# Brief: high-pressure fuel pump for direct-injection petrol engines

## Who needs it and why
An engine maker needs a cam-driven pump that takes petrol from the tank pump and feeds the injector rail. The engine computer sets the quantity on every stroke.

## Goals
- Deliver at least 40 cm³/s at 110 bar and 6500 engine rpm; the rail runs at 30 to 110 bar.
- With no electric command, deliver nothing at any speed.
- A command acts within 3 ms at 12 V.
- Feed pressure swings by no more than 3.5 bar.
- Pressure walls: factor 1.5 on yield at 110 bar.
- Life: 250,000 km, about 10⁹ strokes.
- Petrol and engine oil stay apart.
- Report feed pressure (0 to 10 bar, 5 V supply). Both electrical connections latch.
- A mechanic can release feed pressure before opening a line.
- Ships as one unit with no loose pieces.

## Must fit
- Cylinder head: 34.05 mm pilot bore; three M6 holes at (-14, 22), (-29, -22) and (15, -22) mm from its axis (across, up, seen from the engine).
- Camshaft at half engine speed: three lobes, near-sine, 5 mm lift. The base circle is 37 mm below the mounting face, behind a 21.03 mm guide bore.
- Feed: 4 to 6 bar, 8 mm hose.
- Rail pipe: M14x1.5 union, 60° cone.
- Driver: 12 V, limited to 12 A.
- The relief valve is on the rail.

## Limits
- Outside the head: 100 mm out from the face, 110 mm high, 140 mm across, without plugs and hoses.
- Mass: 1.7 kg.
- Surroundings: -30 to 120 °C, under the bonnet.

## Business
- 300,000 a year.
- Works cost: 45 euros at full volume.

## Design

## What the cam and the rail ask for

At 6500 rpm the camshaft turns at 3250 rpm, and three lobes give 162.5 strokes a second. Delivering 40 cm³/s takes 0.25 cm³ a stroke after all losses.

A 9 mm plunger sweeps 63.6 mm² × 5 mm = 0.318 cm³, or 52 cm³/s. At 110 bar it carries 11 MPa × 63.6 mm² = 700 N. With 188 N of return spring at full lift, the cam sees about 890 N.

## Choices that set the layout

| Question | Chosen | Alternative | Why it loses |
|---|---|---|---|
| Plunger | 9 mm | 8 mm | Sweeps 40.8 cm³/s, which leaves almost nothing for leakage and compression |
| Metering | Spill surplus back through the intake valve | Pump everything, relieve at the rail | Takes 11 MPa × 52 cm³/s = 570 W whatever the engine needs |
| Valve without current | Held open | Held shut | A lost command would give full delivery |
| Solenoid | Across the plunger axis | In line behind the chamber | Reaches at least 87 mm from the face; the damper and its cover need another 36 mm |
| Damper | Two gas capsules | One | About 5.5 bar swing against 3.5 allowed |
| Body | Forging | Cut from a block | A 77 × 83 × 55 mm block weighs 2.7 kg; most would become chips, which the cost aim rules out |

The plunger and solenoid axes cross in the body. The damper closes the end away from the engine, and both fuel fittings leave at the back, 23.5 mm apart.

## Keeping the plunger on its cam

Plunger, cap, retainer, follower and a third of the spring weigh about 55 g. On a sine cam the top of the lift needs 0.055 kg × 2.5 mm × (1021 rad/s)² = 143 N. The spring has a rate of 16.3 N/mm and gives 106 N at the base circle and 188 N at full lift. Its stress runs from 400 to 710 MPa, so it is shot-peened.

The plunger has 1 mm to spare at the chamber's end and 2 mm at the outer stop. Off the engine its step rests on a stop ring, with 73 N left in the spring. The retainer hooks over the plunger's neck through a keyhole, and a foot cap pressed on afterwards keeps it central. A cup follower takes the cam's side load in the head's guide bore.

## Holding 110 bar without rubber

Plunger and cylinder are 420 steel at 54 HRC, with 0.010 mm of clearance. Leakage drains back to the damper. A PTFE seal on the 8 mm stem parts petrol from oil.

Every high-pressure joint is metal on metal:

- The holder clamps the cylinder on a body shoulder. 54 Nm on M24 gives about 54 / (0.2 × 0.024) = 11 kN.
- The hex ring clamps intake seat and cage. 40 Nm on M30 gives about 6.7 kN, against at most about 2 kN of pressure.
- The outlet fitting presses the delivery seat's 16 mm² land into the body with about 10.7 kN, or 660 MPa, so the land beds in.

The body is ferritic 430, which grows with heat like the hard pieces clamped in it. No O-ring holds more than feed pressure.

## A valve that stays open until told

The rod spring pushes with 13.9 N and the valve spring resists with 1.8 N, so 12.1 N holds the intake open. Spill at top speed drags it shut with an estimated 7.7 N.

The magnet starts with a 0.8 mm gap. Valve lift takes 0.6 mm and the chrome on the pole faces 0.05 mm, which leaves 0.15 mm. Five lengths held to ±0.02 mm keep that between 0.05 and 0.25 mm, so the valve always seats before the armature stops. The chrome also keeps the poles from sticking.

The coil has 108 turns and 0.51 ohm. It would draw 23.5 A at 12 V, so current rises quickly to the driver's 12 A. Pull at the open gap is estimated at 25 N. The cap may reach an estimated 174 °C. That rules out glass-filled PA6, good for about 130 °C, so cap and bobbin are PPS-GF40. A socket on the cap, in PBT-GF30 that is good for about 140 °C, would be 34 °C too hot. The coil's pins therefore take a 50 mm lead with PTFE insulation, and its latching socket sits in a forked steel bracket under a cover screw.

## Calming and reading the feed

The two capsules take up an estimated 115 mm³ a bar. A full spill with no flow into the hose then swings the feed by 318 / 115 = 2.8 bar. A wave washer loads their rims with about 400 N through two rings.

The sensor reads this chamber, and a bleed valve opens it for service. At 6 bar the fuel pushes on the cover with 580 N; with the washer, each M5 screw carries about 490 N.

## Pieces and processes at 300,000 a year

| Pieces | Material | Process | What it asks of the shape |
|---|---|---|---|
| Body | 430 | Forge, machine, passivate | Draft, fillets, stock on machined faces |
| Cylinder, cage, intake seat | 420 | Turn, harden, grind | Open bores, chamfers |
| Plunger, intake valve, push rod, delivery seat | 420 | Cold-head (plunger then turned), harden, grind | Simple stepped blanks |
| Holder, stop ring, ball guide | 420, tempered bar | Turn | No hardening after cutting |
| Follower, foot cap, retainer | 16MnCr5 | Cold-head, case-harden | No undercuts |
| Housing, core, armature | 430 | Turn | Close fits and lengths |
| Yoke | 430 | Cold-head, turn, drill | Open cup |
| Outlet fitting | 420 | Head, turn, harden, grind | Thread relief |
| Inlet fitting | Brass | Head, turn | Thread relief |
| Hex ring | 23MnB4 | Turn, mill, phosphate | Thread relief |
| Cover | A380 aluminium | Die-cast, machine | Draft, cored room |
| Capsules | 301 strip, 0.2 mm | Stamp, press, laser-weld | Shallow waves |
| Damper rings | 304 | Turn | Chamfers clear of the welds |
| Lead bracket | 304 sheet, 1.5 mm | Stamp | Flat, with an open fork |
| Bobbin, coil cap | PPS-GF40 | Injection-mould | Draft; holes through the yoke |

Sensor, solenoid lead with its socket, bleed valve, strainer, ball, seals, washers, cover screws and winding wire are bought. The springs are coiled.

## Building it up

1. Stack capsules, rings and wave washer in the body, then screw on the cover, with the lead bracket under its lower screw.
2. Load the holder with O-ring, seal, stop ring, plunger and cylinder, and screw it in.
3. Fit the return spring, hook on the retainer, press on the foot cap.
4. Build valve and solenoid as one unit, insert it, tighten the hex ring. Slip the lead's eyelets over the pins and press its socket into the bracket. Solder the eyelets with tin-antimony, which melts at 235 °C, and coat them with silicone.
5. Screw in the loaded fittings, bleed valve and sensor.
6. Fit the spigot O-ring and wire the follower to a bolt boss for transport.

## Check against the brief

| Target | Verdict |
|---|---|
| 40 cm³/s at 110 bar | **Missed** in a 120 °C pump, where the coil may hold full delivery only while the rail fills. To be tested in a cooler one; 52 cm³/s is swept |
| No command, no delivery | To be tested at top speed on the real cam |
| Acts within 3 ms | To be tested; estimate 2.2 to 2.65 ms |
| Feed swing 3.5 bar | To be tested; estimate 2.8 bar |
| Factor 1.5 on yield | Met for pressure stress: 116 MPa in the hardened valve disc, which yields at about 1,300 MPa, and about 37 MPa in the body's thinnest high-pressure wall, which yields at about 205 MPa. Three times that stress at a crossing bore still leaves 205 / 111 = 1.8 |
| 10⁹ strokes | To be tested |
| Petrol and oil apart | To be tested |
| Feed pressure signal | Met, 0 to 10 bar at 5 V |
| Latching connections | Met: sensor and solenoid each have a latching socket. The solenoid's bracket is still to be tested for engine vibration |
| Pressure release | Met, bleed valve |
| One unit for shipping | Met: the follower, the only piece left free, is wired to the body |
| Head, cam, hose, pipe and driver | Met as drawn: 34.00 mm spigot in 34.05, 6.6 mm holes at the three M6 places, 21.00 mm follower in 21.03, cam contact 37 mm below the face, 8 mm hose stem, M14x1.5 union with 60° cone, coil run at the driver's 12 A. Tolerances for spigot and follower must be set before release |
| 100 × 110 × 140 mm | Met: 96 × 98 × 126 mm; to be checked again with the added copper, which lengthens the solenoid and has 14 mm left across |
| 1.7 kg | To be weighed; estimate 1.5 kg |
| -30 to 120 °C | **Missed** at 120 °C, where the coil may hold full delivery only while the rail fills. The rest is to be tested |
| 45 euros | Not costed; forged body, headed blanks and cast cover serve it. Every piece and the assembly must be priced at 300,000 a year before release |

Weak spots, all still open:

- The winding may reach 197 °C on class 200 wire at top speed in a 120 °C pump. Full delivery at that speed heats it more and may last only while the rail fills. Before release the coil needs more copper, enough to hold 40 cm³/s there without a time limit. Wire, turns and coil length have to be worked out from the heat at full delivery, within the 3 ms and the 14 mm left across. The model still has the coil without the added copper.
- Tolerances allow 0.006 mm of plunger clearance; pairs are graded to 0.008 mm or more. Whether these run on hot petrol without seizing is to be tested.
- Unpeened, the return spring has an estimated endurance factor of only 1.1. The peened spring's factor has to be worked out and proved over 10⁹ strokes; if it falls short, the spring must be redrawn for less stress.

design.py (build123d, millimetres) builds the pieces and their assembly, and ends with product, the parts list, where each made piece names the folder of its shop programs. Its other words: bodies: what moves as one, the first standing still; joins: how the copies of a body hold; joints: a tree, each at 0 in the pose drawn; flexible: thin and springy; stops: copies that meet at the end of a range; followers: pushed along until they touch; springs: their two ends; order: each copy with the way it comes from, and how far; show: about six seconds of the product at work; part_of: the larger machine; in_place: wound, tied or threaded where it sits; yearly: how many are made in a year; spec: the ratings, loads, sizes and flows of such a product; tolerances: datums, sizes and fits that matter, by piece. Part 1 of 2:

FILE: design.py
"""Cam-driven high-pressure petrol pump with a metering solenoid, pulse damper and feed pressure sensor."""
from math import acos, cos, degrees, radians, sin, sqrt, tan

from build123d import *


# Fits on the diameter, edge break, and O-ring grooves for 20% squeeze
PLAY, PRESS, PIN_PRESS, LAPPED, EDGE = 0.05, 0.03, 0.02, 0.01, 0.3
CORD, GROOVE_W, GROOVE_DROP, STRETCH = 2, 2.5, 3.2, 0.3
LEAD_IN = 0.5 / tan(radians(30))

# Body. The plunger runs along x, the solenoid along -y, and they cross at its origin.
AXIS_HEIGHT = 27.5
COVER_X, BOLT_SEAT_X, FACE_X, SPIGOT_X = -35, -17, 33, 42
SPIGOT_D, SPIGOT_GROOVE_X, SPIGOT_GROOVE_D = 34, 36.3, 30
SPIGOT_GROOVE_W, SPIGOT_RING, SPIGOT_CORD = 3.15, 29.5, 2.5
BOSS_R, TOP_BOLT, FRONT_BOLT, WAIST = 6, (-14, 22), (-29, -22), (-13.5, -8)
BACK_BOLT, KEEL, SHOULDER = (15, -22), (0, -24), (12.5, 11.5)
BOLTS = [TOP_BOLT, FRONT_BOLT, BACK_BOLT]
SPOTS = [*BOLTS, (-5.5, 28.6)]  # the last one widens the top bolt's seat
BOLT_HOLE, SPOT_D = 6.6, 12.7  # ISO 273 holes for the engine's M6 bolts
RIB_AT, RIB_R, BLISTER_AT, BLISTER_R = (-18.5, 13.5), 4.5, (-17, -16.5, 0), 12
DAMPER_R, EAR_R, EAR_PITCH_R, EAR_ANGLE = 22.5, 5.5, 24, 40
EARS = [(k * EAR_PITCH_R * cos(radians(EAR_ANGLE)), k * EAR_PITCH_R * sin(radians(EAR_ANGLE))) for k in (-1, 1)]
PORT_D, PORT_S = 40, 44
BACK_Y, BACK_DRAFT, OUTLET_BOSS_D, BRIDGE_D = 39, 4.5, 22, 15
INLET_BOSS_D, INLET_X, INLET_Z = 18, -21, 10.5  # a 17 mm socket passes between the two fittings
FORGE_DRAFT, FORGE_STOCK, BOSS_STOCK, BLEND = 3.5, 1.2, 1.6, 1.5

# Bores and drillings of the body
CHAMBER_D, CHAMBER_X, NOSE_D, NOSE_X, CYLINDER_X = 11, -5, 14, 3.5, 10
HOLDER_THREAD, HOLDER_BORE, HOLDER_BORE_X, RUN_OUT = 24, 26, 23, 2
DAMPER_BORE, LEDGE_D, LEDGE_X, DAMPER_FLOOR_X = 35, 30, -20, -12
FEED_D, FEED_AT, FEED_X = 5, (-14.5, 0), -8.5
BYPASS_D, BYPASS_Y, BYPASS_X = 16, -12, -28.8
BYPASS_L = DAMPER_FLOOR_X - BYPASS_X  # the pocket's floor is the chamber's, and the feed drilling starts on it
DRAIN_D, DRAIN_AT, DRAIN_X = 4, (0, 11.5), 10.5
THROAT_D, RECESS_D, RECESS_S, POCKET_D = 5, 11, 9.5, 14.4
CAGE_S, GALLERY_D, GALLERY_S = 11, 20, 13.5
HOUSING_BORE, HOUSING_BORE_S, RING_THREAD, RING_BORE_S = 28, 25, 30, 31.5
DELIVERY_D, DELIVERY_Y, OUTLET_THREAD, OUTLET_TAP_Y = 3, 16, 14, 19.5
INLET_D, INLET_END_Y, INLET_THREAD, INLET_FLOOR_Y, INLET_TAP_Y = 4.4, 5, 12, 22.5, 25
INLET_WAY_D, INLET_WAY_X = 3.2, -17.5
SCREW_D, SCREW_PITCH, SCREW_L, SCREW_TAP, SCREW_DRILL = 5, 0.8, 12, 8, 10.5
FINE_PITCH, FITTING_PITCH = 1, 1.5  # holder 54 Nm, hex ring 40 Nm, outlet 30 Nm, inlet, sensor and bleed valve 15 Nm
HOLDER_RING, HOUSING_RING, COVER_RING = (bore - GROOVE_DROP - STRETCH for bore in (HOLDER_BORE, HOUSING_BORE, DAMPER_BORE))

# Pumping group: 9 mm bore and 5 mm of cam lift give 0.32 cm3 a stroke
BORE, STEM_D, STEM_HOLE = 9, 8, 8.3
NECK_D, NECK_L, FOOT_D = 4, 3, 6
INSTALLED, CAM_LIFT, TRAVEL = 2, 5, 8
COLLAR_D, COLLAR_L, NOSE_L, TAIL_L = 18.5, 12.5, 6.2, 4.5
HOLDER_HEX, HOLDER_CORNERS, HOLDER_FRONT, RELIEF_W = 18, 20.4, -9, 4
HOLDER_GROOVE_Z, LAND_Z, SPRING_SEAT_Z = 5.5, 9, 16.5
STOP_D, STOP_L, STOP_Z = 15, 3, 6
SEAL_D, SEAL_L, LEAK_D = 13, 5.5, 2.5
FOOT_L, FOOT_CLEAR, FOOT_CAP_D, FOOT_CAP_L = 5, 0.2, 9.6, 7
WEB_T, KEYHOLE_D, KEYHOLE_X = 2.5, 6.1, 1.7
# Return spring and its retainer
SPRING_D, SPRING_L, RETAINER_T = 17, 28.5, 1.5
HUB_D, HUB_L, LIP_L = 12, 7, 4.5
HOLDER_X = CYLINDER_X + COLLAR_L
STEP_X, SPRING_X = HOLDER_X + STOP_Z, HOLDER_X + SPRING_SEAT_Z
RETAINER_X = SPRING_X + SPRING_L
FOOT_X = RETAINER_X - HUB_L + WEB_T

# Intake valve and magnet; _S is the distance from the plunger axis
CAGE_D, CAGE_L, CAGE_FLOOR, CAGE_GUIDE_Z = 14, 9, 1, 4.3
CAGE_HOLE_D, CAGE_HOLE_R, CAGE_HOLES = 2, 4.3, 6
DISC_D, DISC_T, VALVE_STEM_D = 8.4, 1.2, 5
VALVE_LIFT, AIR_GAP = 0.6, 0.8
SEAT_L, SEAT_NOSE, SEAT_TAIL, SEAT_BORE, SEAT_FLOOR = 8, 2, 5, 7, 6.5
WINDOW_D, WINDOW_Z, VENT_D, VENT_R = 3.5, 4.6, 1, 3.1
ROD_D, ROD_TAIL_D, ROD_TAIL_L, ARMATURE_S = 3.5, 3, 11.5, 31.5
ARMATURE_L, POLE_D, TUBE_D, THIN_WALL = 7.5, 10, 12, 0.8
FLANGE_L, HOUSING_GROOVE_Z, PILOT_L = 7, 2.5, 2.2
WELD_S, PIN_S, PIN_HEAD_L = 44, 47.5, 1
CORE_POCKET_D, CORE_TOP_D, YOKE_BORE, YOKE_FLOOR = 4.7, 10.4, 22, 18
YOKE_HOLE, YOKE_FLANGE, ANCHOR_D, ANCHOR_ANGLE = 7.2, 1, 3, 125
# Coil: six layers of 18 turns
BARREL_D, COIL_D, COIL_WIRE, COIL_PLAY = 14, 20.2, 0.55, 0.2
CHEEK_T, PIN_CHEEK_T, CHEEK_DRAFT, GATE_ROOM = 0.9, 2, 0.1, 0.5
SLOT_W, SLOT_ANGLE, WRAP_ROOM = 1.2, 50, 2
TERMINAL_FOOT, TERMINAL_GROOVE = 1.4, (1.3, -0.9, -0.5)
# Outside of the solenoid
RING_HEX, RING_CORNERS, RING_HEX_S, RING_END_S, RING_TURN = 32, 34.8, 45, 51, 12
YOKE_D, YOKE_WALL, RIM_D, RIM_H = 25.6, 2.5, 21, 1
CAP_D, CAP_T, DISH_D, CAP_OPEN = 24, 3.5, 13.5, 150
POST_D, POST_BORE, POST_BORE_S, POST_S, PIN_D = 7, 3.8, 57, 60, 2.4
TERMINAL_D, SHANK_D, TERMINAL_R, TERMINAL_ANGLE = 1, 1.5, 7.6, 20
TERMINAL_HOLE, TERMINAL_CORD, COIL_TURN = 3.5, 1.2, 180
SEAT_S = CAGE_S + CAGE_L - SEAT_NOSE
VALVE_S = SEAT_S - VALVE_LIFT - DISC_T
VALVE_STEM_L = VALVE_S - CAGE_S - CAGE_FLOOR
HOUSING_S = SEAT_S + SEAT_L
YOKE_S = HOUSING_S + FLANGE_L
RING_S = YOKE_S + YOKE_FLANGE
CORE_S = ARMATURE_S + ARMATURE_L + AIR_GAP
YOKE_FACE = YOKE_FLOOR + YOKE_WALL
BOBBIN_Z, TERMINAL_Z = PILOT_L + GATE_ROOM, YOKE_FLOOR - WRAP_ROOM
BOBBIN_L = TERMINAL_Z - BOBBIN_Z
TERMINALS, ANCHORS = ([(TERMINAL_R * cos(radians(a)), k * TERMINAL_R * sin(radians(a))) for k in (-1, 1)]
                      for a in (TERMINAL_ANGLE, ANCHOR_ANGLE))

# Delivery valve and fuel fittings
BALL_D, BALL_LIFT, CONE_D = 5, 1, 4.6
DELIVERY_FLANGE, DELIVERY_SEAT_L, NIPPLE_D = 2.5, 5.5, 12
SEAL_LAND_D, SEAL_LAND_W = 8, 0.6
GUIDE_D, GUIDE_L, GUIDE_HOLE_D = 9, 12, 2.5
GUIDE_HOLE_Z, SPRING_POCKET_D, SPRING_POCKET_L = 5.2, 6.5, 4
FITTING_HEX, FITTING_CORNERS, OUTLET_HEX_Z, OUTLET_HEX_L, OUTLET_L = 17, 19, 25.5, 7, 44.5
GUIDE_HOLLOW, GUIDE_WEB, STRAINER_ROOM = 4.5, 1, 12
OUTLET_WAY, OUTLET_CONE_D, OUTLET_THREADS = 4, 8.5, [(3.5, 23), (35.5, OUTLET_L)]
INLET_STUB, INLET_RELIEF, INLET_HEX_L, INLET_L = 13, 2.5, 5, 25
INLET_WASHER_T, STRAINER_D, STRAINER_L = 1.5, 6, 10
BALL_Y = DELIVERY_Y + DELIVERY_SEAT_L - CONE_D / 2 + BALL_D / sqrt(2)
GUIDE_SPRING_Y = BALL_Y + GUIDE_L - SPRING_POCKET_L
OUTLET_Y, INLET_Y = DELIVERY_Y + DELIVERY_FLANGE, BACK_Y + INLET_WASHER_T
GUIDE_STOP_Z = BALL_Y + GUIDE_L + BALL_LIFT - OUTLET_Y

# Damper
SHEET_T, CAPSULE_D, CAPSULE_H, SPACER_L = 0.2, 34.5, 2.4, 2.5
WAVE_BORE, WAVE_T, WAVE_GAP, WAVE_PRELOAD = 26, 0.6, 1.5, 0.45  # its 400 N keep the gas from peeling the capsules' welds
WAVE_X = LEDGE_X - 2 * SHEET_T - SPACER_L
SPACERS_X = [WAVE_X, WAVE_X - WAVE_GAP - SPACER_L]
CAPSULES_X = [LEDGE_X - SHEET_T, SPACERS_X[1] - SHEET_T]
COVER_SPIGOT, COVER_GROOVE_Z = CAPSULES_X[1] - SHEET_T - COVER_X, 3.5
# Cover and sensor
COVER_T, DOME_D, DOME_H, CAST_DRAFT = 6, 29.5, 13.5, 2
SENSOR_OFF, SENSOR_Z, SENSOR_BOSS_R, WASHER_T = 8, 29.5, 7.5, 1
SENSOR_HEX, SENSOR_H, SENSOR_TURN = 24, 15, 68
PLUG_NECK_D, PLUG_NECK_L, PLUG_L, PLUG_W = 14.5, 4.5, 21, 11.5
SENSOR_THREAD, SENSOR_STUB, PLUG_GRIP, BLEED_Y, SCREW_HOLE = 10, 11, 4, 28, 5.5
COVER_ROOM_D, COVER_WALL, COVER_TAP = 23, 2.5, 12
COVER_DRILL, COVER_WAY, COVER_WAY_END = 14, 3, 9
# Solenoid lead; its socket sits in a forked bracket under a cover screw, clear of the hot cap and the engine's bolts
SOCKET_AT, FORK_W, FORK_T, FORK_RIM = (-33, 4), 10, 1.5, 5
LEAD_S, LEAD_X, LEAD_D, EYELET_D, EYELET_L = POST_S - 2.2, -27, 2, 2.6, 3.2
SOCKET_X = COVER_X - COVER_T - FORK_T + PLUG_NECK_L

FOLLOWER_D, FOLLOWER_L, OIL_HOLE_D = 21, 20, 2
OIL_HOLE_R, OIL_HOLES, WIRE_D = 7.8, 4, 0.6
FOLLOWER_BORE, FOLLOWER_FLOOR = 18, 2
FOLLOWER_AT = Pos(31, -1.3, 33) * Rot(0, 0, -22) * Rot(0, -70, 0)

# Coil springs: wire, outside diameter, active coils, free length, fitted length
RETURN_SPRING = (2.3, SPRING_D, 5.5, 33, SPRING_L)
VALVE_SPRING = (0.35, 3, 6, 5.7, VALVE_STEM_L)
ROD_SPRING = (0.6, 4.4, 7, 12.2, PIN_S - PIN_HEAD_L - ARMATURE_S - ARMATURE_L)  # outweighs the spill's drag
DELIVERY_SPRING = (0.7, 6, 5, 9.7, 2 * SPRING_POCKET_L + BALL_LIFT)

# Frames of the body's three axes; z points out of the port
CAM_END, SOLENOID, OUTLET = Plane.YZ.location, Plane.XZ.location, Rot(-90, 0, 0)
INLET = Pos(INLET_X, 0, INLET_Z) * OUTLET
SENSOR_PORT = Plane((0, SENSOR_Z, -SENSOR_OFF), x_dir=(0, 0, 1), z_dir=(0, 1, 0)).location
BLEED_PORT = Plane((BLEED_Y, 0, -SENSOR_OFF), x_dir=(0, 0, 1), z_dir=(1, 0, 0)).location
SOCKET = Plane((SOCKET_X, *SOCKET_AT), x_dir=(0, 0, -1), z_dir=(-1, 0, 0)).location
ON_FACE = (Align.CENTER, Align.CENTER, Align.MIN)


def turned(*corners):
    """A half section revolved about z. Each corner is (diameter, z) or (diameter, z, chamfer)."""
    with BuildPart() as part:
        with BuildSketch(Plane.XZ) as half:
            with BuildLine():
                Polyline([(c[0] / 2, c[1]) for c in corners], close=True)
            make_face()
            for d, z, size in (c for c in corners if len(c) == 3):
                chamfer(half.vertices().sort_by_distance((d / 2, z, 0))[0], size)
        revolve(axis=Axis.Z)
    return part.part


def ring(outside, inside, z0, z1):
    return turned((inside, z0), (outside, z0), (outside, z1), (inside, z1))


def flats(across, z0, z1):
    """What is cut away round a hexagon."""
    with BuildPart() as part:
        with BuildSketch(Plane.XY.offset(z0)):
            Circle(across)
            RegularPolygon(across / 2, 6, major_radius=False, mode=Mode.SUBTRACT)
        extrude(amount=z1 - z0)
    return part.part


def cross_hole(d, z):
    return Solid.make_cylinder(d / 2, 2 * DAMPER_R, Plane((-DAMPER_R, 0, z), z_dir=(1, 0, 0)))


def seal_groove(bore, z):
    return ring(bore + 1, bore - GROOVE_DROP, z - GROOVE_W / 2, z + GROOVE_W / 2)


def damper_outline():
    """The damper barrel with its two screw ears, each on a drafted web that runs to the parting."""
    ear = Vector(EARS[1])
    normal = Vector(1, 0).rotate(Axis.Z, EAR_ANGLE + degrees(acos((DAMPER_R - EAR_R) / EAR_PITCH_R)))
    web = [ear, ear + normal * EAR_R, Vector(0, DAMPER_R / normal.Y), Vector(-normal.X, normal.Y) * DAMPER_R]
    with BuildSketch() as outline:
        Circle(DAMPER_R)
        with Locations(EARS):
            Circle(EAR_R)
        Polygon(*web, *[-p for p in web], align=None)
        fillet(outline.vertices().sort_by(Axis.Y)[4:6], 2)
    return outline.sketch


def boss_outline(rib):
    """The section through the three bolt bosses."""
    with BuildSketch() as outline:
        Polygon(FRONT_BOLT, KEEL, BACK_BOLT, SHOULDER, TOP_BOLT, WAIST, align=None)
        fillet(outline.vertices().sort_by_distance(SHOULDER)[0], HOLDER_BORE / 2)
        offset(amount=BOSS_R)
        if rib:
            with Locations(RIB_AT):
                Circle(RIB_R)
            fillet(outline.vertices().sort_by_distance(RIB_AT)[:2], 2)
        fillet(outline.vertices().sort_by_distance(WAIST)[0], 3)
    return outline.sketch


def forged_ends(x0, x1, width):
    """The room between two end faces that carry stock and lean in from the parting at y = 0."""
    slope = tan(radians(FORGE_DRAFT))
    half, far = (x1 - x0) / 2 + FORGE_STOCK + width * slope, 2 * PORT_S
    side = [(half - far * slope, -far), (half, 0), (half - far * slope, far)]
    with BuildPart() as part:
        with BuildSketch(Pos((x0 + x1) / 2)):
            Polygon(*side, *[(-x, -y) for x, y in side], align=None)
        extrude(amount=far, both=True)
    return part.part


def forged_boss(d, height, taper=BACK_DRAFT):
    with BuildPart() as part:
        with BuildSketch():
            Circle(d / 2 + height * tan(radians(taper)))
        extrude(amount=height + BOSS_STOCK, taper=taper)
        fillet(part.edges().sort_by(Axis.Z)[-1], BLEND)
    return part.part


def body_forging():
    with BuildPart() as block:
        extrude(Plane.YZ * boss_outline(rib=False), SPIGOT_X, dir=(-1, 0, 0))
        extrude(Plane.YZ * boss_outline(rib=True), SPIGOT_X, dir=(1, 0, 0))
        for boss in (OUTLET * forged_boss(OUTLET_BOSS_D, BACK_Y), SOLENOID * forged_boss(PORT_D, PORT_S, FORGE_DRAFT)):
            add(boss)
            fillet(block.edges(Select.NEW), BLEND)
        add(forged_ends(BOLT_SEAT_X, FACE_X, -FRONT_BOLT[0]), mode=Mode.INTERSECT)
        add(boss)
    with BuildPart() as damper:
        extrude(Plane.YZ * damper_outline(), SPIGOT_X, dir=(-1, 0, 0))
        for boss in (Pos(BLISTER_AT) * SOLENOID * Solid.make_sphere(BLISTER_R), INLET * forged_boss(INLET_BOSS_D, BACK_Y)):
            add(boss)
            fillet(damper.edges(Select.NEW), BLEND)
        add(forged_ends(COVER_X, 0, DAMPER_R), mode=Mode.INTERSECT)
        with BuildSketch():  # the barrel runs out into the block
            Polygon((-SPIGOT_X, -PORT_S), (-24, -PORT_S), (-3, 0), (-6, PORT_S), (-SPIGOT_X, PORT_S), align=None)
        extrude(amount=PORT_S, both=True, mode=Mode.INTERSECT)
    with BuildPart() as forging:
        add(CAM_END * Solid.make_cylinder(SPIGOT_D / 2 + FORGE_STOCK, 2 * SPIGOT_X))
        add(forged_ends(FACE_X, SPIGOT_X, SPIGOT_D / 2), mode=Mode.INTERSECT)
        add([block.part, damper.part])
        add(Pos(INLET_X / 2, 0, INLET_Z / 2) * OUTLET * forged_boss(BRIDGE_D, BACK_Y))  # joins the two port bosses
    return forging.part


def solenoid_port():
    """The stepped bore for intake valve, solenoid and hex ring."""
    core = RING_THREAD - FINE_PITCH
    return turned((0, 0), (THROAT_D, 0), (THROAT_D, RECESS_S), (RECESS_D, RECESS_S), (RECESS_D, CAGE_S), (POCKET_D, CAGE_S),
                  (POCKET_D, GALLERY_S, 0.5), (GALLERY_D, GALLERY_S), (GALLERY_D, HOUSING_BORE_S), (HOUSING_BORE, HOUSING_BORE_S),
                  (HOUSING_BORE, RING_BORE_S - LEAD_IN), (core, RING_BORE_S), (core, RING_BORE_S + RUN_OUT),
                  (RING_THREAD, RING_BORE_S + RUN_OUT), (RING_THREAD, PORT_S), (0, PORT_S))

def make_body():
    holder_core, outlet_core, inlet_core = HOLDER_THREAD - FINE_PITCH, OUTLET_THREAD - FITTING_PITCH, INLET_THREAD - FITTING_PITCH
    with BuildPart() as body:
        add(body_forging())
        with Locations((COVER_X, -PORT_S, -AXIS_HEIGHT)):
            Box(SPIGOT_X - COVER_X, PORT_S + BACK_Y, 3 * AXIS_HEIGHT, align=Align.MIN, mode=Mode.INTERSECT)
        # Cam end: mounting face, spigot, and the bores for holder and pressure chamber
        add(CAM_END * turned((SPIGOT_D, FACE_X), (100, FACE_X), (100, SPIGOT_X), (SPIGOT_D - 0.8, SPIGOT_X),
                             (SPIGOT_D, SPIGOT_X - 0.7)), mode=Mode.SUBTRACT)
        add(CAM_END * ring(SPIGOT_D + 1, SPIGOT_GROOVE_D, SPIGOT_GROOVE_X, SPIGOT_GROOVE_X + SPIGOT_GROOVE_W), mode=Mode.SUBTRACT)
        add(CAM_END * turned((0, CHAMBER_X), (CHAMBER_D, CHAMBER_X), (CHAMBER_D, NOSE_X), (NOSE_D, NOSE_X),
                             (NOSE_D, CYLINDER_X, EDGE), (holder_core, CYLINDER_X),
                             (holder_core, CYLINDER_X + RUN_OUT), (HOLDER_THREAD, CYLINDER_X + RUN_OUT),
                             (HOLDER_THREAD, HOLDER_BORE_X), (HOLDER_BORE, HOLDER_BORE_X + 1), (HOLDER_BORE, SPIGOT_X - 2),
                             (HOLDER_BORE + 1.5, SPIGOT_X), (0, SPIGOT_X)), mode=Mode.SUBTRACT)
        # Damper end: chamber, feed and drain drillings, cover screws, bolt holes
        add(CAM_END * turned((0, DAMPER_FLOOR_X), (LEDGE_D, DAMPER_FLOOR_X), (LEDGE_D, LEDGE_X), (DAMPER_BORE, LEDGE_X),
                             (DAMPER_BORE, COVER_X + LEAD_IN), (DAMPER_BORE + 1, COVER_X), (0, COVER_X)), mode=Mode.SUBTRACT)
        for spots, d, x in (([FEED_AT], FEED_D, FEED_X), ([DRAIN_AT], DRAIN_D, DRAIN_X), (BOLTS, BOLT_HOLE, FACE_X),
                            (SPOTS, SPOT_D, BOLT_SEAT_X), (EARS, SCREW_D - SCREW_PITCH, COVER_X + SCREW_DRILL),
                            (EARS, SCREW_D, COVER_X + SCREW_TAP)):
            with BuildSketch(Plane.YZ.offset(COVER_X)):
                with Locations(spots):
                    Circle(d / 2)
            extrude(amount=x - COVER_X, mode=Mode.SUBTRACT)
        with Locations(CAM_END * Pos(BYPASS_Y, 0, BYPASS_X)):  # leads the pulses past the capsules' rims
            Cylinder(BYPASS_D / 2, BYPASS_L, align=ON_FACE, mode=Mode.SUBTRACT)
        # Solenoid port, outlet port and inlet port
        add(SOLENOID * solenoid_port(), mode=Mode.SUBTRACT)
        add(OUTLET * turned((0, 0), (DELIVERY_D, 0), (DELIVERY_D, DELIVERY_Y), (outlet_core, DELIVERY_Y), (outlet_core, OUTLET_TAP_Y),
                            (OUTLET_THREAD, OUTLET_TAP_Y), (OUTLET_THREAD, BACK_Y), (0, BACK_Y)), mode=Mode.SUBTRACT)
        add(INLET * turned((0, INLET_FLOOR_Y), (inlet_core, INLET_FLOOR_Y), (inlet_core, INLET_TAP_Y), (INLET_THREAD, INLET_TAP_Y),
                           (INLET_THREAD, BACK_Y), (0, BACK_Y)), mode=Mode.SUBTRACT)
        with Locations(Pos(INLET_WAY_X, INLET_END_Y, INLET_Z) * OUTLET):  # off the port's centre, to spare the capsules' ledge
            Cylinder(INLET_WAY_D / 2, INLET_TAP_Y - INLET_END_Y, align=ON_FACE, mode=Mode.SUBTRACT)
    return body.part


def make_cylinder():
    nose, end = NOSE_D - PLAY, COLLAR_L + TAIL_L
    with BuildPart() as part:
        add(turned((BORE, -NOSE_L, EDGE), (nose, -NOSE_L, 0.5), (nose, 0), (COLLAR_D, 0, EDGE), (COLLAR_D, COLLAR_L, EDGE),
                   (NOSE_D, COLLAR_L, 0.6), (NOSE_D, end, 0.5), (BORE, end, EDGE)))
    return part.part


def make_holder():
    land, relief, mouth, half = HOLDER_BORE - PLAY, HOLDER_THREAD - 1.6, COLLAR_D + 1, RELIEF_W / 2
    seal_z, end = STOP_Z + STOP_L, SPRING_SEAT_Z + LIP_L
    with BuildPart() as part:
        add(turned((mouth, HOLDER_FRONT), (HOLDER_THREAD, HOLDER_FRONT, 0.7), (HOLDER_THREAD, -half), (relief, -half), (relief, half),
                   (land, half, 0.5), (land, LAND_Z, EDGE), (HOLDER_CORNERS, LAND_Z), (HOLDER_CORNERS, SPRING_SEAT_Z, 0.8),
                   (HUB_D, SPRING_SEAT_Z), (HUB_D, end, 0.5), (STEM_HOLE, end), (STEM_HOLE, seal_z + SEAL_L), (SEAL_D, seal_z + SEAL_L),
                   (SEAL_D, seal_z, EDGE), (STOP_D, seal_z), (STOP_D, STOP_Z), (STOP_D + 0.4, STOP_Z - 1), (STOP_D + 0.4, 0), (mouth, 0)))
        add(seal_groove(HOLDER_BORE, HOLDER_GROOVE_Z), mode=Mode.SUBTRACT)
        add(flats(HOLDER_HEX, LAND_Z, end), mode=Mode.SUBTRACT)
        add(cross_hole(LEAK_D, 0), mode=Mode.SUBTRACT)  # leads leakage past the collar to the drain drilling
    return part.part


def make_stop_ring():
    with BuildPart() as part:
        add(turned((STEM_HOLE, 0), (STOP_D + PRESS, 0, EDGE), (STOP_D + PRESS, STOP_L, EDGE), (STEM_HOLE, STOP_L)))
    return part.part


def make_plunger():
    # Off the engine its step rests on the stop ring and keeps the spring preloaded
    head, tip, foot = BORE - LAPPED, CHAMBER_X + TRAVEL - STEP_X, FOOT_X - STEP_X
    with BuildPart() as part:
        add(turned((0, tip), (head, tip, 1), (head, 0), (STEM_D, 0), (STEM_D, foot - NECK_L - 4), (NECK_D, foot - NECK_L),
                   (NECK_D, foot + FOOT_CLEAR), (FOOT_D + PIN_PRESS, foot + FOOT_CLEAR), (FOOT_D + PIN_PRESS, foot + FOOT_L, EDGE),
                   (0, foot + FOOT_L)))
    return part.part


def make_retainer():
    hole, recess = NECK_D + 0.2, FOOT_CAP_D + 0.3
    with BuildPart() as part:
        add(turned((hole, -HUB_L), (HUB_D, -HUB_L, 0.5), (HUB_D, 0), (SPRING_D, 0), (SPRING_D, RETAINER_T, 0.5),
                   (recess, RETAINER_T), (recess, WEB_T - HUB_L), (hole, WEB_T - HUB_L)))
        with Locations((KEYHOLE_X, 0)):  # the foot passes here; the foot cap then keeps it central
            Hole(KEYHOLE_D / 2)
    return part.part


def make_foot_cap():
    with BuildPart() as part:  # the retainer bears on its rim
        add(turned((0, FOOT_L), (FOOT_D, FOOT_L), (FOOT_D, 0, EDGE), (FOOT_CAP_D, 0, EDGE), (FOOT_CAP_D, FOOT_CAP_L, 0.5),
                   (0, FOOT_CAP_L)))
    return part.part


def make_follower():
    with BuildPart() as part:
        add(turned((0, 0), (FOLLOWER_D, 0, 1), (FOLLOWER_D, FOLLOWER_L, 0.5), (FOLLOWER_BORE, FOLLOWER_L),
                   (FOLLOWER_BORE, FOLLOWER_FLOOR), (0, FOLLOWER_FLOOR)))
        fillet(part.edges().filter_by_position(Axis.Z, FOLLOWER_FLOOR - 0.1, FOLLOWER_FLOOR + 0.1), 0.6)
        with PolarLocations(OIL_HOLE_R, OIL_HOLES):
            Hole(OIL_HOLE_D / 2)
    return part.part


def make_valve_cage():
    with BuildPart() as part:  # the valve's stem stops on the floor, so its disc stays clear of the holes
        add(turned((CAGE_HOLE_D, 0), (CAGE_D, 0, EDGE), (CAGE_D, CAGE_L, EDGE), (RECESS_D, CAGE_L), (RECESS_D, CAGE_GUIDE_Z),
                   (VALVE_STEM_D, CAGE_GUIDE_Z, EDGE), (VALVE_STEM_D, CAGE_FLOOR), (CAGE_HOLE_D, CAGE_FLOOR)))
        with PolarLocations(CAGE_HOLE_R, CAGE_HOLES):
            Hole(CAGE_HOLE_D / 2)
    return part.part


def make_intake_valve():
    stem, pocket = VALVE_STEM_D - PLAY, VALVE_SPRING[1] + 0.3
    with BuildPart() as part:
        add(turned((0, 0), (pocket, 0), (pocket, -VALVE_STEM_L), (stem, -VALVE_STEM_L, EDGE), (stem, 0), (DISC_D, 0),
                   (DISC_D, DISC_T), (0, DISC_T)))
    return part.part


def make_intake_seat():
    nose, tail, end = RECESS_D + PIN_PRESS, POLE_D + PRESS, SEAT_L + SEAT_TAIL
    with BuildPart() as part:  # the cage is pressed on its nose, so that valve and magnet are tested and fitted as one
        add(turned((SEAT_BORE, 0), (nose, 0, EDGE), (nose, SEAT_NOSE), (CAGE_D, SEAT_NOSE, EDGE), (CAGE_D, SEAT_L, EDGE), (tail, SEAT_L),
                   (tail, end, EDGE), (ROD_D, end), (ROD_D, SEAT_FLOOR), (SEAT_BORE, SEAT_FLOOR)))
        add(cross_hole(WINDOW_D, WINDOW_Z), mode=Mode.SUBTRACT)
        with Locations((VENT_R, 0, end)):  # vents the armature's room
            Cylinder(VENT_D / 2, 2 * (end - WINDOW_Z), mode=Mode.SUBTRACT)
    return part.part


def make_push_rod():
    nose, seat, tail = VALVE_S + DISC_T - ARMATURE_S, ROD_TAIL_D + PIN_PRESS, ROD_TAIL_D - 0.2
    with BuildPart() as part:  # its tail guides the rod spring
        add(turned((0, nose), (ROD_D - PLAY, nose, EDGE), (ROD_D - PLAY, 0), (seat, 0), (seat, ARMATURE_L),
                   (tail, ARMATURE_L + 0.5), (tail, ROD_TAIL_L, EDGE), (0, ROD_TAIL_L)))
    return part.part


def make_armature():
    outside = POLE_D - 0.4
    with BuildPart() as part:  # it stops on the core; hard chrome on both faces bears the blow and keeps them from sticking
        add(turned((ROD_TAIL_D, 0), (outside, 0, EDGE), (outside, ARMATURE_L, EDGE), (ROD_TAIL_D, ARMATURE_L)))
    return part.part


def make_solenoid_housing():
    flange, pilot, end, gap = HOUSING_BORE - PLAY, YOKE_BORE + PRESS, WELD_S - HOUSING_S, CORE_S - HOUSING_S
    with BuildPart() as part:
        add(turned((POLE_D, 0, EDGE), (flange, 0, EDGE), (flange, FLANGE_L), (pilot, FLANGE_L), (pilot, FLANGE_L + PILOT_L, EDGE),
                   (TUBE_D, FLANGE_L + PILOT_L), (TUBE_D, end, EDGE), (POLE_D, end, EDGE)))
        add(seal_groove(HOUSING_BORE, HOUSING_GROOVE_Z), mode=Mode.SUBTRACT)
        # The thin neck saturates and sends the flux across the air gap
        neck = POLE_D + 2 * THIN_WALL
        add(turned((TUBE_D, gap - 2), (neck, gap - 1.25), (neck, gap + 0.75), (TUBE_D, gap + 1.5)), mode=Mode.SUBTRACT)
    return part.part


def make_core():
    pole, floor, plug = CORE_S - WELD_S, PIN_S - WELD_S, POLE_D + PIN_PRESS
    step, shoulder = (YOKE_S + z - COIL_PLAY - WELD_S for z in (TERMINAL_Z, YOKE_FLOOR))
    recess, end = POST_BORE_S - WELD_S, POST_S - WELD_S
    with BuildPart() as part:
        add(turned((CORE_POCKET_D, pole), (plug, pole, EDGE), (plug, 0), (TUBE_D, 0, EDGE), (TUBE_D, step, EDGE), (CORE_TOP_D, step),
                   (CORE_TOP_D, shoulder), (POST_D, shoulder), (POST_D, end, EDGE), (POST_BORE, end), (POST_BORE, recess),
                   (PIN_D, recess), (PIN_D, floor), (CORE_POCKET_D, floor)))
    return part.part


def make_setting_pin():
    head, shank, end = ROD_SPRING[1], PIN_D + PIN_PRESS, POST_S - PIN_S
    with BuildPart() as part:  # pressed home and seal-welded; its head sets the rod spring's preload
        add(turned((0, -PIN_HEAD_L), (head, -PIN_HEAD_L), (head, 0), (shank, 0), (shank, end, EDGE), (0, end)))
    return part.part


def coil_room():
    """What the turns fill between the bobbin's cheeks."""
    cheek = BOBBIN_L - PIN_CHEEK_T
    return turned((BARREL_D, CHEEK_T + CHEEK_DRAFT), (COIL_D, CHEEK_T), (COIL_D, cheek), (BARREL_D, cheek - CHEEK_DRAFT))


def make_bobbin():
    bore = TUBE_D + COIL_PLAY
    with BuildPart() as part:
        add(turned((bore + 0.25, 0), (COIL_D, 0), (COIL_D, BOBBIN_L), (bore, BOBBIN_L)))
        add(coil_room(), mode=Mode.SUBTRACT)
        with Locations([(x, y, BOBBIN_L) for x, y in TERMINALS]):
            add(make_terminal(), mode=Mode.SUBTRACT)
        with Locations([Rot(Z=k * SLOT_ANGLE) * Pos(BARREL_D / 2 + 0.1, 0, BOBBIN_L) for k in (-1, 1)]):  # lead slots
            Box(COIL_D, SLOT_W, 2 * PIN_CHEEK_T + 1, align=(Align.MIN, Align.CENTER, Align.CENTER), mode=Mode.SUBTRACT)
    return part.part


def make_winding():
    """Both leads rise through the bobbin's slots, and are wrapped twice round the terminals and soldered."""
    with BuildPart() as part:
        add(coil_room())
        for k, radius, pin in zip((-1, 1), (BARREL_D / 2 + 0.7, COIL_D / 2 - 0.7), TERMINALS):
            slot, wrap = Vector(radius, 0, BOBBIN_L + COIL_WIRE).rotate(Axis.Z, k * SLOT_ANGLE), Vector(*pin, BOBBIN_L + COIL_WIRE)
            with BuildLine() as lead:
                end = wrap + (slot - wrap).normalized() * (SHANK_D + COIL_WIRE) / 2
                FilletPolyline(slot - (0, 0, 2 * PIN_CHEEK_T), slot, end, radius=0.7)
            with BuildSketch(lead.line ^ 0):
                Circle(COIL_WIRE / 2)
            sweep()
            add(Pos(*pin, BOBBIN_L) * ring(SHANK_D + 2 * COIL_WIRE, SHANK_D, 0, 2 * COIL_WIRE))
    return part.part


def make_terminal():
    collar, end = YOKE_FACE + 0.7 - TERMINAL_Z, POST_S - YOKE_S - TERMINAL_Z
    with BuildPart() as part:
        add(turned((0, -TERMINAL_FOOT), (SHANK_D, -TERMINAL_FOOT), (SHANK_D, collar), (TERMINAL_D, collar + 0.8), (TERMINAL_D, end, 0.2),
                   (0, end)))
        add(ring(2 * SHANK_D, *TERMINAL_GROOVE), mode=Mode.SUBTRACT)
    return part.part


def wound_bobbin():
    """Bobbin, winding and terminals, as they lie in the yoke."""
    terminals = [Pos(x, y, TERMINAL_Z) * make_terminal() for x, y in TERMINALS]
    return [Pos(Z=BOBBIN_Z) * make_bobbin(), Pos(Z=BOBBIN_Z) * make_winding(), *terminals]


def make_yoke():
    flange, rim = HOUSING_BORE + 0.4, YOKE_FACE + RIM_H
    with BuildPart() as part:  # the hex ring clamps its flange on the housing
        add(turned((YOKE_BORE, 0, EDGE), (flange, 0), (flange, YOKE_FLANGE), (YOKE_D, YOKE_FLANGE), (YOKE_D, rim, 0.7), (RIM_D, rim, EDGE),
                   (RIM_D, YOKE_FACE), (YOKE_HOLE, YOKE_FACE), (YOKE_HOLE, YOKE_FLOOR), (YOKE_BORE, YOKE_FLOOR)))
        with Locations(TERMINALS):
            Hole(TERMINAL_HOLE / 2)
        with Locations(ANCHORS):  # the cap's plastic runs in here
            Hole(ANCHOR_D / 2)
    return part.part


def make_coil_cap():
    bore, inner, top = POST_D + 0.4, CORE_TOP_D + COIL_PLAY, YOKE_FACE + CAP_T
    reach = Vector(CAP_D, 0).rotate(Axis.Z, CAP_OPEN / 2)
    with BuildPart() as part:
        add(turned((bore, YOKE_FACE), (RIM_D, YOKE_FACE), (RIM_D, YOKE_FACE + RIM_H, EDGE), (CAP_D, YOKE_FACE + RIM_H),
                   (CAP_D - 0.2, top, 0.5), (DISH_D, top), (DISH_D - 1, top - 0.6), (bore + 0.2, top - 0.6)))
        with BuildSketch(Plane.XY.offset(top)):
            Polygon((0, 0), (reach.X, -reach.Y), (CAP_D, 0), reach, align=None)
        extrude(amount=-CAP_T, taper=5, mode=Mode.SUBTRACT)
        # The same shot fills the yoke: it seals and holds the coil and its joints, and leads their heat away
        add(turned((BARREL_D - 1, BOBBIN_Z), (YOKE_BORE, BOBBIN_Z), (YOKE_BORE, YOKE_FLOOR), (inner, YOKE_FLOOR), (inner, TERMINAL_Z),
                   (BARREL_D - 1, TERMINAL_Z)))
        for spots, d, height in ((ANCHORS, ANCHOR_D, YOKE_WALL), (TERMINALS, TERMINAL_HOLE, YOKE_WALL - TERMINAL_CORD)):
            with Locations([(x, y, YOKE_FLOOR) for x, y in spots]):
                Cylinder(d / 2, height, align=ON_FACE)
        for insert in wound_bobbin():
            add(insert, mode=Mode.SUBTRACT)
    return part.part


def make_hex_ring():
    bore, neck, under, end = YOKE_D + 0.2, RING_THREAD - 1.6, RING_HEX_S - RING_S, RING_END_S - RING_S
    with BuildPart() as part:
        add(turned((bore, 0), (neck, 0), (neck, FINE_PITCH - 0.4), (RING_THREAD, FINE_PITCH + 0.4), (RING_THREAD, under - RUN_OUT),
                   (neck, under - RUN_OUT), (neck, under), (RING_CORNERS, under, 0.5), (RING_CORNERS, end, 1), (bore, end, 0.6)))
        add(flats(RING_HEX, 0, end), mode=Mode.SUBTRACT)
    return part.part


def make_delivery_seat():
    plug = GUIDE_D + PIN_PRESS
    with BuildPart() as part:  # the fitting's nose seals on its flange and beds the narrow land into the body
        add(turned((DELIVERY_D, 0.5), (SEAL_LAND_D, 0), (SEAL_LAND_D + 2 * SEAL_LAND_W, 0), (NIPPLE_D, 0.5),
                   (NIPPLE_D, DELIVERY_FLANGE), (plug, DELIVERY_FLANGE), (plug, DELIVERY_SEAT_L, EDGE),
                   (DELIVERY_D, DELIVERY_SEAT_L, (CONE_D - DELIVERY_D) / 2)))
    return part.part


def make_ball_guide():
    nose, skirt, socket, floor = BALL_D + 1.8, GUIDE_D - PLAY, BALL_D - PRESS, GUIDE_L - SPRING_POCKET_L
    with BuildPart() as part:
        add(turned((0, BALL_D / 2), (socket, BALL_D / 2), (socket, -0.6), (nose, -0.6), (nose, floor - 1), (skirt, floor - 1, EDGE),
                   (skirt, GUIDE_L, EDGE), (SPRING_POCKET_D, GUIDE_L), (SPRING_POCKET_D, floor), (GUIDE_HOLLOW, floor),
                   (GUIDE_HOLLOW, BALL_D / 2 + GUIDE_WEB), (0, BALL_D / 2 + GUIDE_WEB)))
        add(cross_hole(GUIDE_HOLE_D, GUIDE_HOLE_Z), mode=Mode.SUBTRACT)
    return part.part

def make_outlet_fitting():
    """Its outer end is an M14x1.5 union with a 60 degree cone, after ISO 2974."""
    (start, _), (union, _) = OUTLET_THREADS
    top, relief, floor = OUTLET_HEX_Z + OUTLET_HEX_L, OUTLET_THREAD - 2.4, GUIDE_STOP_Z + SPRING_POCKET_L
    cone = OUTLET_L - (OUTLET_CONE_D - OUTLET_WAY) / 2 / tan(radians(30))
    with BuildPart() as part:
        add(turned((GUIDE_D, 0, EDGE), (NIPPLE_D, 0), (NIPPLE_D, start - 0.5), (OUTLET_THREAD, start + 0.5), (OUTLET_THREAD, OUTLET_HEX_Z),
                   (FITTING_CORNERS, OUTLET_HEX_Z, 0.8), (FITTING_CORNERS, top, 0.8), (relief, top), (relief, union), (OUTLET_THREAD, union),
                   (OUTLET_THREAD, OUTLET_L, 1), (OUTLET_CONE_D, OUTLET_L), (OUTLET_WAY, cone), (OUTLET_WAY, floor),
                   (SPRING_POCKET_D, floor), (SPRING_POCKET_D, GUIDE_STOP_Z), (GUIDE_D, GUIDE_STOP_Z)))
        add(flats(FITTING_HEX, 0, OUTLET_L), mode=Mode.SUBTRACT)
    return part.part


def make_inlet_fitting():
    """Its outer end is a beaded stem for 8 mm fuel hose, after DIN 71550."""
    relief, hose, socket = INLET_THREAD - 2.4, 8, STRAINER_ROOM - INLET_STUB
    with BuildPart() as part:
        add(turned((STRAINER_D, -INLET_STUB, EDGE), (INLET_THREAD, -INLET_STUB, 1), (INLET_THREAD, -INLET_RELIEF), (relief, -INLET_RELIEF),
                   (relief, 0), (FITTING_CORNERS, 0, 0.8), (FITTING_CORNERS, INLET_HEX_L, 0.8), (hose, INLET_HEX_L), (hose, INLET_L - 6),
                   (hose + 1, INLET_L - 4.5), (hose + 1, INLET_L - 3.5), (hose - 1, INLET_L), (INLET_D, INLET_L), (INLET_D, socket),
                   (STRAINER_D, socket)))
        add(flats(FITTING_HEX, -1, INLET_L), mode=Mode.SUBTRACT)
    return part.part


def make_diaphragm(rim_d=CAPSULE_D):
    wall = LEDGE_D / 2 - 0.6
    with BuildPart() as part:
        with BuildSketch(Plane.XZ):
            with BuildLine():
                FilletPolyline((0, CAPSULE_H), (4, CAPSULE_H), (7, CAPSULE_H - 0.3), (wall - 2.5, CAPSULE_H), (wall, 0), (rim_d / 2, 0),
                               radius=1.5)
                offset(amount=SHEET_T, side=Side.LEFT)
            make_face()
        revolve(axis=Axis.Z)
    return part.part


def make_damper_ring():
    outside = DAMPER_BORE - 0.4
    with BuildPart() as part:  # the chamfers keep the clamp off the capsules' welds
        add(turned((LEDGE_D, 0), (outside, 0, 0.6), (outside, SPACER_L, 0.6), (LEDGE_D, SPACER_L)))
    return part.part


def cover_shell():
    """The cover's outside: flange, dome and two port bosses. The joint face is at z = 0."""
    with BuildPart() as part:
        with BuildSketch() as flange:
            add(damper_outline())
            for bolt in (TOP_BOLT, BACK_BOLT):  # the heads of the engine's bolts pass here
                with Locations(bolt):
                    Circle(SPOT_D / 2, mode=Mode.SUBTRACT)
                fillet(flange.vertices().sort_by_distance(bolt)[:2], 2)
        extrude(amount=-COVER_T)
        draft(part.faces().sort_by(Axis.Z)[1:-1], Plane.XY.reverse(), CAST_DRAFT)
        with BuildSketch():
            Circle(DOME_D / 2)
        extrude(amount=-DOME_H, taper=CAST_DRAFT)
        fillet(part.edges(Select.NEW) + part.edges().group_by(Axis.Z)[0], 1)
        for port, length in ((SENSOR_PORT, SENSOR_Z), (BLEED_PORT, BLEED_Y)):
            with BuildSketch(port):
                with BuildLine():
                    arch = CenterArc((0, 0), SENSOR_BOSS_R, 90 + CAST_DRAFT, 180 - 2 * CAST_DRAFT)
                    foot = (SENSOR_BOSS_R + SENSOR_OFF * sin(radians(CAST_DRAFT))) / cos(radians(CAST_DRAFT))
                    Polyline(arch @ 1, (SENSOR_OFF, -foot), (SENSOR_OFF, foot), arch @ 0)
                make_face()
            extrude(amount=SENSOR_BOSS_R + 1 - length)
    return part.part


def make_cover():
    spigot = DAMPER_BORE - PLAY
    with BuildPart() as part:
        add(cover_shell())
        add(turned((0, 0), (spigot, 0), (spigot, COVER_SPIGOT, 0.5), (0, COVER_SPIGOT)))
        add(seal_groove(DAMPER_BORE, COVER_GROOVE_Z), mode=Mode.SUBTRACT)
        add(cover_room(), mode=Mode.SUBTRACT)
        with Locations(EARS):
            Hole(SCREW_HOLE / 2)
        for port, length in ((SENSOR_PORT, SENSOR_Z), (BLEED_PORT, BLEED_Y)):
            with Locations(port):
                Hole(SENSOR_THREAD / 2, COVER_TAP)
                Hole((SENSOR_THREAD - FINE_PITCH) / 2, COVER_DRILL)
                Hole(COVER_WAY / 2, length - COVER_WAY_END)
    return part.part


def cover_room():
    """The cored room, with four notches that let fuel past the outer capsule's rim."""
    ceiling, mouth = COVER_WALL - DOME_H, COVER_SPIGOT + 1
    with BuildPart() as part:
        add(turned((0, ceiling), (COVER_ROOM_D, ceiling), (LEDGE_D, mouth), (0, mouth)))
        fillet(part.edges().group_by(Axis.Z)[0], 1.5)
        with BuildSketch(Plane.XY.offset(mouth)):
            with PolarLocations(LEDGE_D / 2, 4):
                Rectangle(10, 8)
        extrude(amount=-2.5, taper=10)
    return part.part


def make_lead_bracket():
    x, y = SOCKET_AT
    with BuildPart() as part:  # the solenoid's socket slides into its fork
        with BuildSketch(Plane.XY.offset(-COVER_T)):
            Polygon(EARS[0], (x + 4, y + 3.5), (x, y + 3.5), (x, y - 3.5), align=None)
            offset(amount=FORK_RIM)
            with Locations(EARS[0]):
                Circle(SCREW_HOLE / 2, mode=Mode.SUBTRACT)
            with Locations(SOCKET_AT):
                Circle(FORK_W / 2, mode=Mode.SUBTRACT)
            with Locations((x - FORK_W, y)):
                Rectangle(2 * FORK_W, FORK_W, mode=Mode.SUBTRACT)
        extrude(amount=-FORK_T)
    return part.part


def make_spring(wire, outside, coils, free, fitted):
    return ring(outside, outside - 2 * wire, 0, fitted)


# Bought parts
def make_o_ring(bore, cord):
    with BuildPart() as part:
        Torus((bore + cord) / 2, cord / 2)
    return part.part


def make_plunger_seal():
    lip, squeeze, half = 1.2, 0.35, SEAL_L / 2
    outer, inner = SEAL_D + squeeze, STEM_D - squeeze
    with BuildPart() as part:  # one pair of lips faces the petrol and one the oil
        add(turned((STEM_D + 0.2, half), (inner, 0), (inner + lip, 0), (STEM_D + 1.6, 1.8), (SEAL_D - 1.6, 1.8), (outer - lip, 0),
                   (outer, 0), (SEAL_D - 0.2, half)))
        mirror(about=Plane.XY.offset(half))
    return part.part


def make_cover_screw():
    head = 3.7
    with BuildPart() as part:
        add(turned((0, -SCREW_L), (SCREW_D, -SCREW_L, 0.6), (SCREW_D, 0), (8.5, 0), (8.5, head), (0, head)))
        fillet(part.edges().sort_by(Axis.Z)[-1], 0.9)
        with BuildSketch(Plane.XY.offset(head)):  # T25 recess with a centre pin
            Circle(2.25)
            with PolarLocations(2.45, 6):
                Circle(0.85, mode=Mode.SUBTRACT)
            Circle(0.7, mode=Mode.SUBTRACT)
        extrude(amount=-2, mode=Mode.SUBTRACT)
    return part.part


def make_sensor():
    with BuildPart() as part:
        add(turned((0, -SENSOR_STUB), (SENSOR_THREAD, -SENSOR_STUB, 0.7), (SENSOR_THREAD, 0), (26, 0, 0.6), (26, 7, 0.6), (23.2, 7),
                   (23.2, 9.5), (22.4, 10), (22.4, SENSOR_H), (0, SENSOR_H)))
        fillet(part.edges().sort_by(Axis.Z)[-1], 3.8)
        with Locations((0, 0, SENSOR_H)):
            Hole(PLUG_NECK_D / 2, PLUG_GRIP)
        add(flats(SENSOR_HEX, -1, SENSOR_H), rotation=(0, 0, -12), mode=Mode.SUBTRACT)
    return part.part


def make_sensor_plug(pins=3):
    neck, height = PLUG_NECK_L, 20.5
    with BuildPart() as part:
        with Locations((0, 0, -PLUG_GRIP)):
            Cylinder(PLUG_NECK_D / 2, PLUG_GRIP + neck, align=ON_FACE)
        with BuildSketch(Plane.XY.offset(neck)) as shroud:
            Rectangle(PLUG_L, PLUG_W)
            fillet(shroud.vertices().group_by(Axis.X)[0], 5.5)
            fillet(shroud.vertices().group_by(Axis.X)[-1], 1.5)
        extrude(amount=height)
        with BuildSketch(Plane.XY.offset(neck + height)):  # socket; three pins are supply, ground and signal, two are the coil's
            offset(shroud.sketch_local, -1.2, mode=Mode.ADD)
        extrude(amount=-16, mode=Mode.SUBTRACT)
        with Locations((0, 0, neck)), GridLocations(4, 1, pins, 1):
            Box(1.5, 0.6, 13, align=ON_FACE)
        with BuildSketch(Plane.YZ):  # latch
            Polygon((5.5, 11), (8, 11), (8, 14), (5.5, 18), align=None)
        extrude(amount=1.5, both=True)
    return part.part


def make_solenoid_lead():
    """A latching two-pin socket on two wires, whose eyelets slip over the coil's terminals."""
    y, z = SOCKET_AT
    with BuildPart() as part:
        add(SOCKET * make_sensor_plug(pins=2))
        add(SOCKET * ring(2 * FORK_W, FORK_W + PRESS, PLUG_NECK_L - FORK_T - PLAY, PLUG_NECK_L), mode=Mode.SUBTRACT)
        for k, spot in zip((2, -2), TERMINALS):
            eyelet = SOLENOID * Rot(Z=COIL_TURN) * Pos(*spot, LEAD_S)
            pin = eyelet.position
            with BuildLine() as lead:
                FilletPolyline((SOCKET_X, y, z + k), (LEAD_X, y, z + k), (LEAD_X, pin.Y, pin.Z), pin - (0.9, 0, 0), radius=3)
            with BuildSketch(lead.line ^ 0):
                Circle(LEAD_D / 2)
            sweep()
            add(eyelet * ring(EYELET_D, TERMINAL_D, -EYELET_L / 2, EYELET_L / 2))
    return part.part


def make_bleed_valve():
    with BuildPart() as part:
        add(turned((0, -SENSOR_STUB), (SENSOR_THREAD, -SENSOR_STUB, 0.7), (SENSOR_THREAD, 0), (14.6, 0), (14.6, 6, 0.6), (7.7, 6), (7.7, 9),
                   (10, 9), (10, 19, 1), (0, 19)))
        add(flats(13, -1, 7), mode=Mode.SUBTRACT)
    return part.part


def make_strainer():
    with BuildPart() as part:
        add(turned((3.6, 0), (STRAINER_D + 0.09, 0), (STRAINER_D + 0.09, 3), (4.6, 3), (4.6, STRAINER_L), (3.6, STRAINER_L)))
        with Locations((0, 0, 4)):
            Box(STRAINER_D, 2.4, 5, align=ON_FACE, mode=Mode.SUBTRACT)
    return part.part


def make_wave_washer():
    rise, step = WAVE_GAP + WAVE_PRELOAD - WAVE_T, CAPSULE_D / 4
    with BuildPart() as part:
        with BuildSketch(Plane.XZ):
            with BuildLine():
                under, over = [Spline([(k * step, z + rise * (1 - k % 2)) for k in range(-3, 4)], tangents=[(1, 0), (1, 0)])
                               for z in (0, WAVE_T)]
                Line(under @ 0, over @ 0)
                Line(under @ 1, over @ 1)
            make_face()
        extrude(amount=CAPSULE_D, both=True)
        add(ring(CAPSULE_D, WAVE_BORE, -1, 3), mode=Mode.INTERSECT)
    return part.part


def make_tie_wire():
    y, z = TOP_BOLT[0], TOP_BOLT[1] + (BOLT_HOLE - WIRE_D) / 2
    eye, lip = OIL_HOLE_R - (OIL_HOLE_D - WIRE_D) / 2, FOLLOWER_L + 1
    through = [(FOLLOWER_AT * Pos(x, 0, h)).position for x, h in ((eye, -2), (eye, 4), (-7, lip), (-FOLLOWER_D / 2 - 2, lip))]
    with BuildPart() as part:
        with BuildLine() as path:
            FilletPolyline((BOLT_SEAT_X - 1, y + 5, z + 2), (BOLT_SEAT_X - 1, y, z), (FACE_X + 1.5, y, z), *through,
                           (BOLT_SEAT_X - 1.5, y + 5.4, z + 2), radius=1.2)
        with BuildSketch(path.line ^ 0):
            Circle(WIRE_D / 2)
        sweep()
    return part.part


if __name__ == "__main__":
    centre = Pos(0, 0, AXIS_HEIGHT)
    axis, port, outlet, inlet = (centre * frame for frame in (CAM_END, SOLENOID, OUTLET, INLET))
    coil, cover, flip = port * Pos(Z=YOKE_S) * Rot(Z=COIL_TURN), axis * Pos(Z=COVER_X), Rot(X=180)
    sensor = cover * SENSOR_PORT * Pos(Z=WASHER_T) * Rot(Z=SENSOR_TURN)
    diaphragm, damper_ring, terminal, screw = make_diaphragm(), make_damper_ring(), make_terminal(), make_cover_screw()
    port_washer, terminal_ring = ring(13.5, SENSOR_THREAD + 0.2, 0, WASHER_T), make_o_ring(SHANK_D, TERMINAL_CORD)
    assembly = Compound(children=[
        centre * make_body(),  # Body-1
        axis * Pos(Z=CYLINDER_X) * make_cylinder(),  # Cylinder-1
        axis * Pos(Z=HOLDER_X) * make_holder(),  # Holder-1
        axis * Pos(Z=HOLDER_X + HOLDER_GROOVE_Z) * make_o_ring(HOLDER_RING, CORD),  # Holder O-ring-1
        axis * Pos(Z=STEP_X) * make_stop_ring(),  # Stop ring-1
        axis * Pos(Z=STEP_X + STOP_L) * make_plunger_seal(),  # Plunger seal-1
        axis * Pos(Z=STEP_X) * make_plunger(),  # Plunger-1
        axis * Pos(Z=SPRING_X) * make_spring(*RETURN_SPRING),  # Return spring-1
        axis * Pos(Z=RETAINER_X) * make_retainer(),  # Retainer-1
        axis * Pos(Z=FOOT_X) * make_foot_cap(),  # Foot cap-1
        axis * Pos(Z=SPIGOT_GROOVE_X + SPIGOT_GROOVE_W / 2) * make_o_ring(SPIGOT_RING, SPIGOT_CORD),  # Spigot O-ring-1
        port * Pos(Z=CAGE_S) * make_valve_cage(),  # Valve cage-1
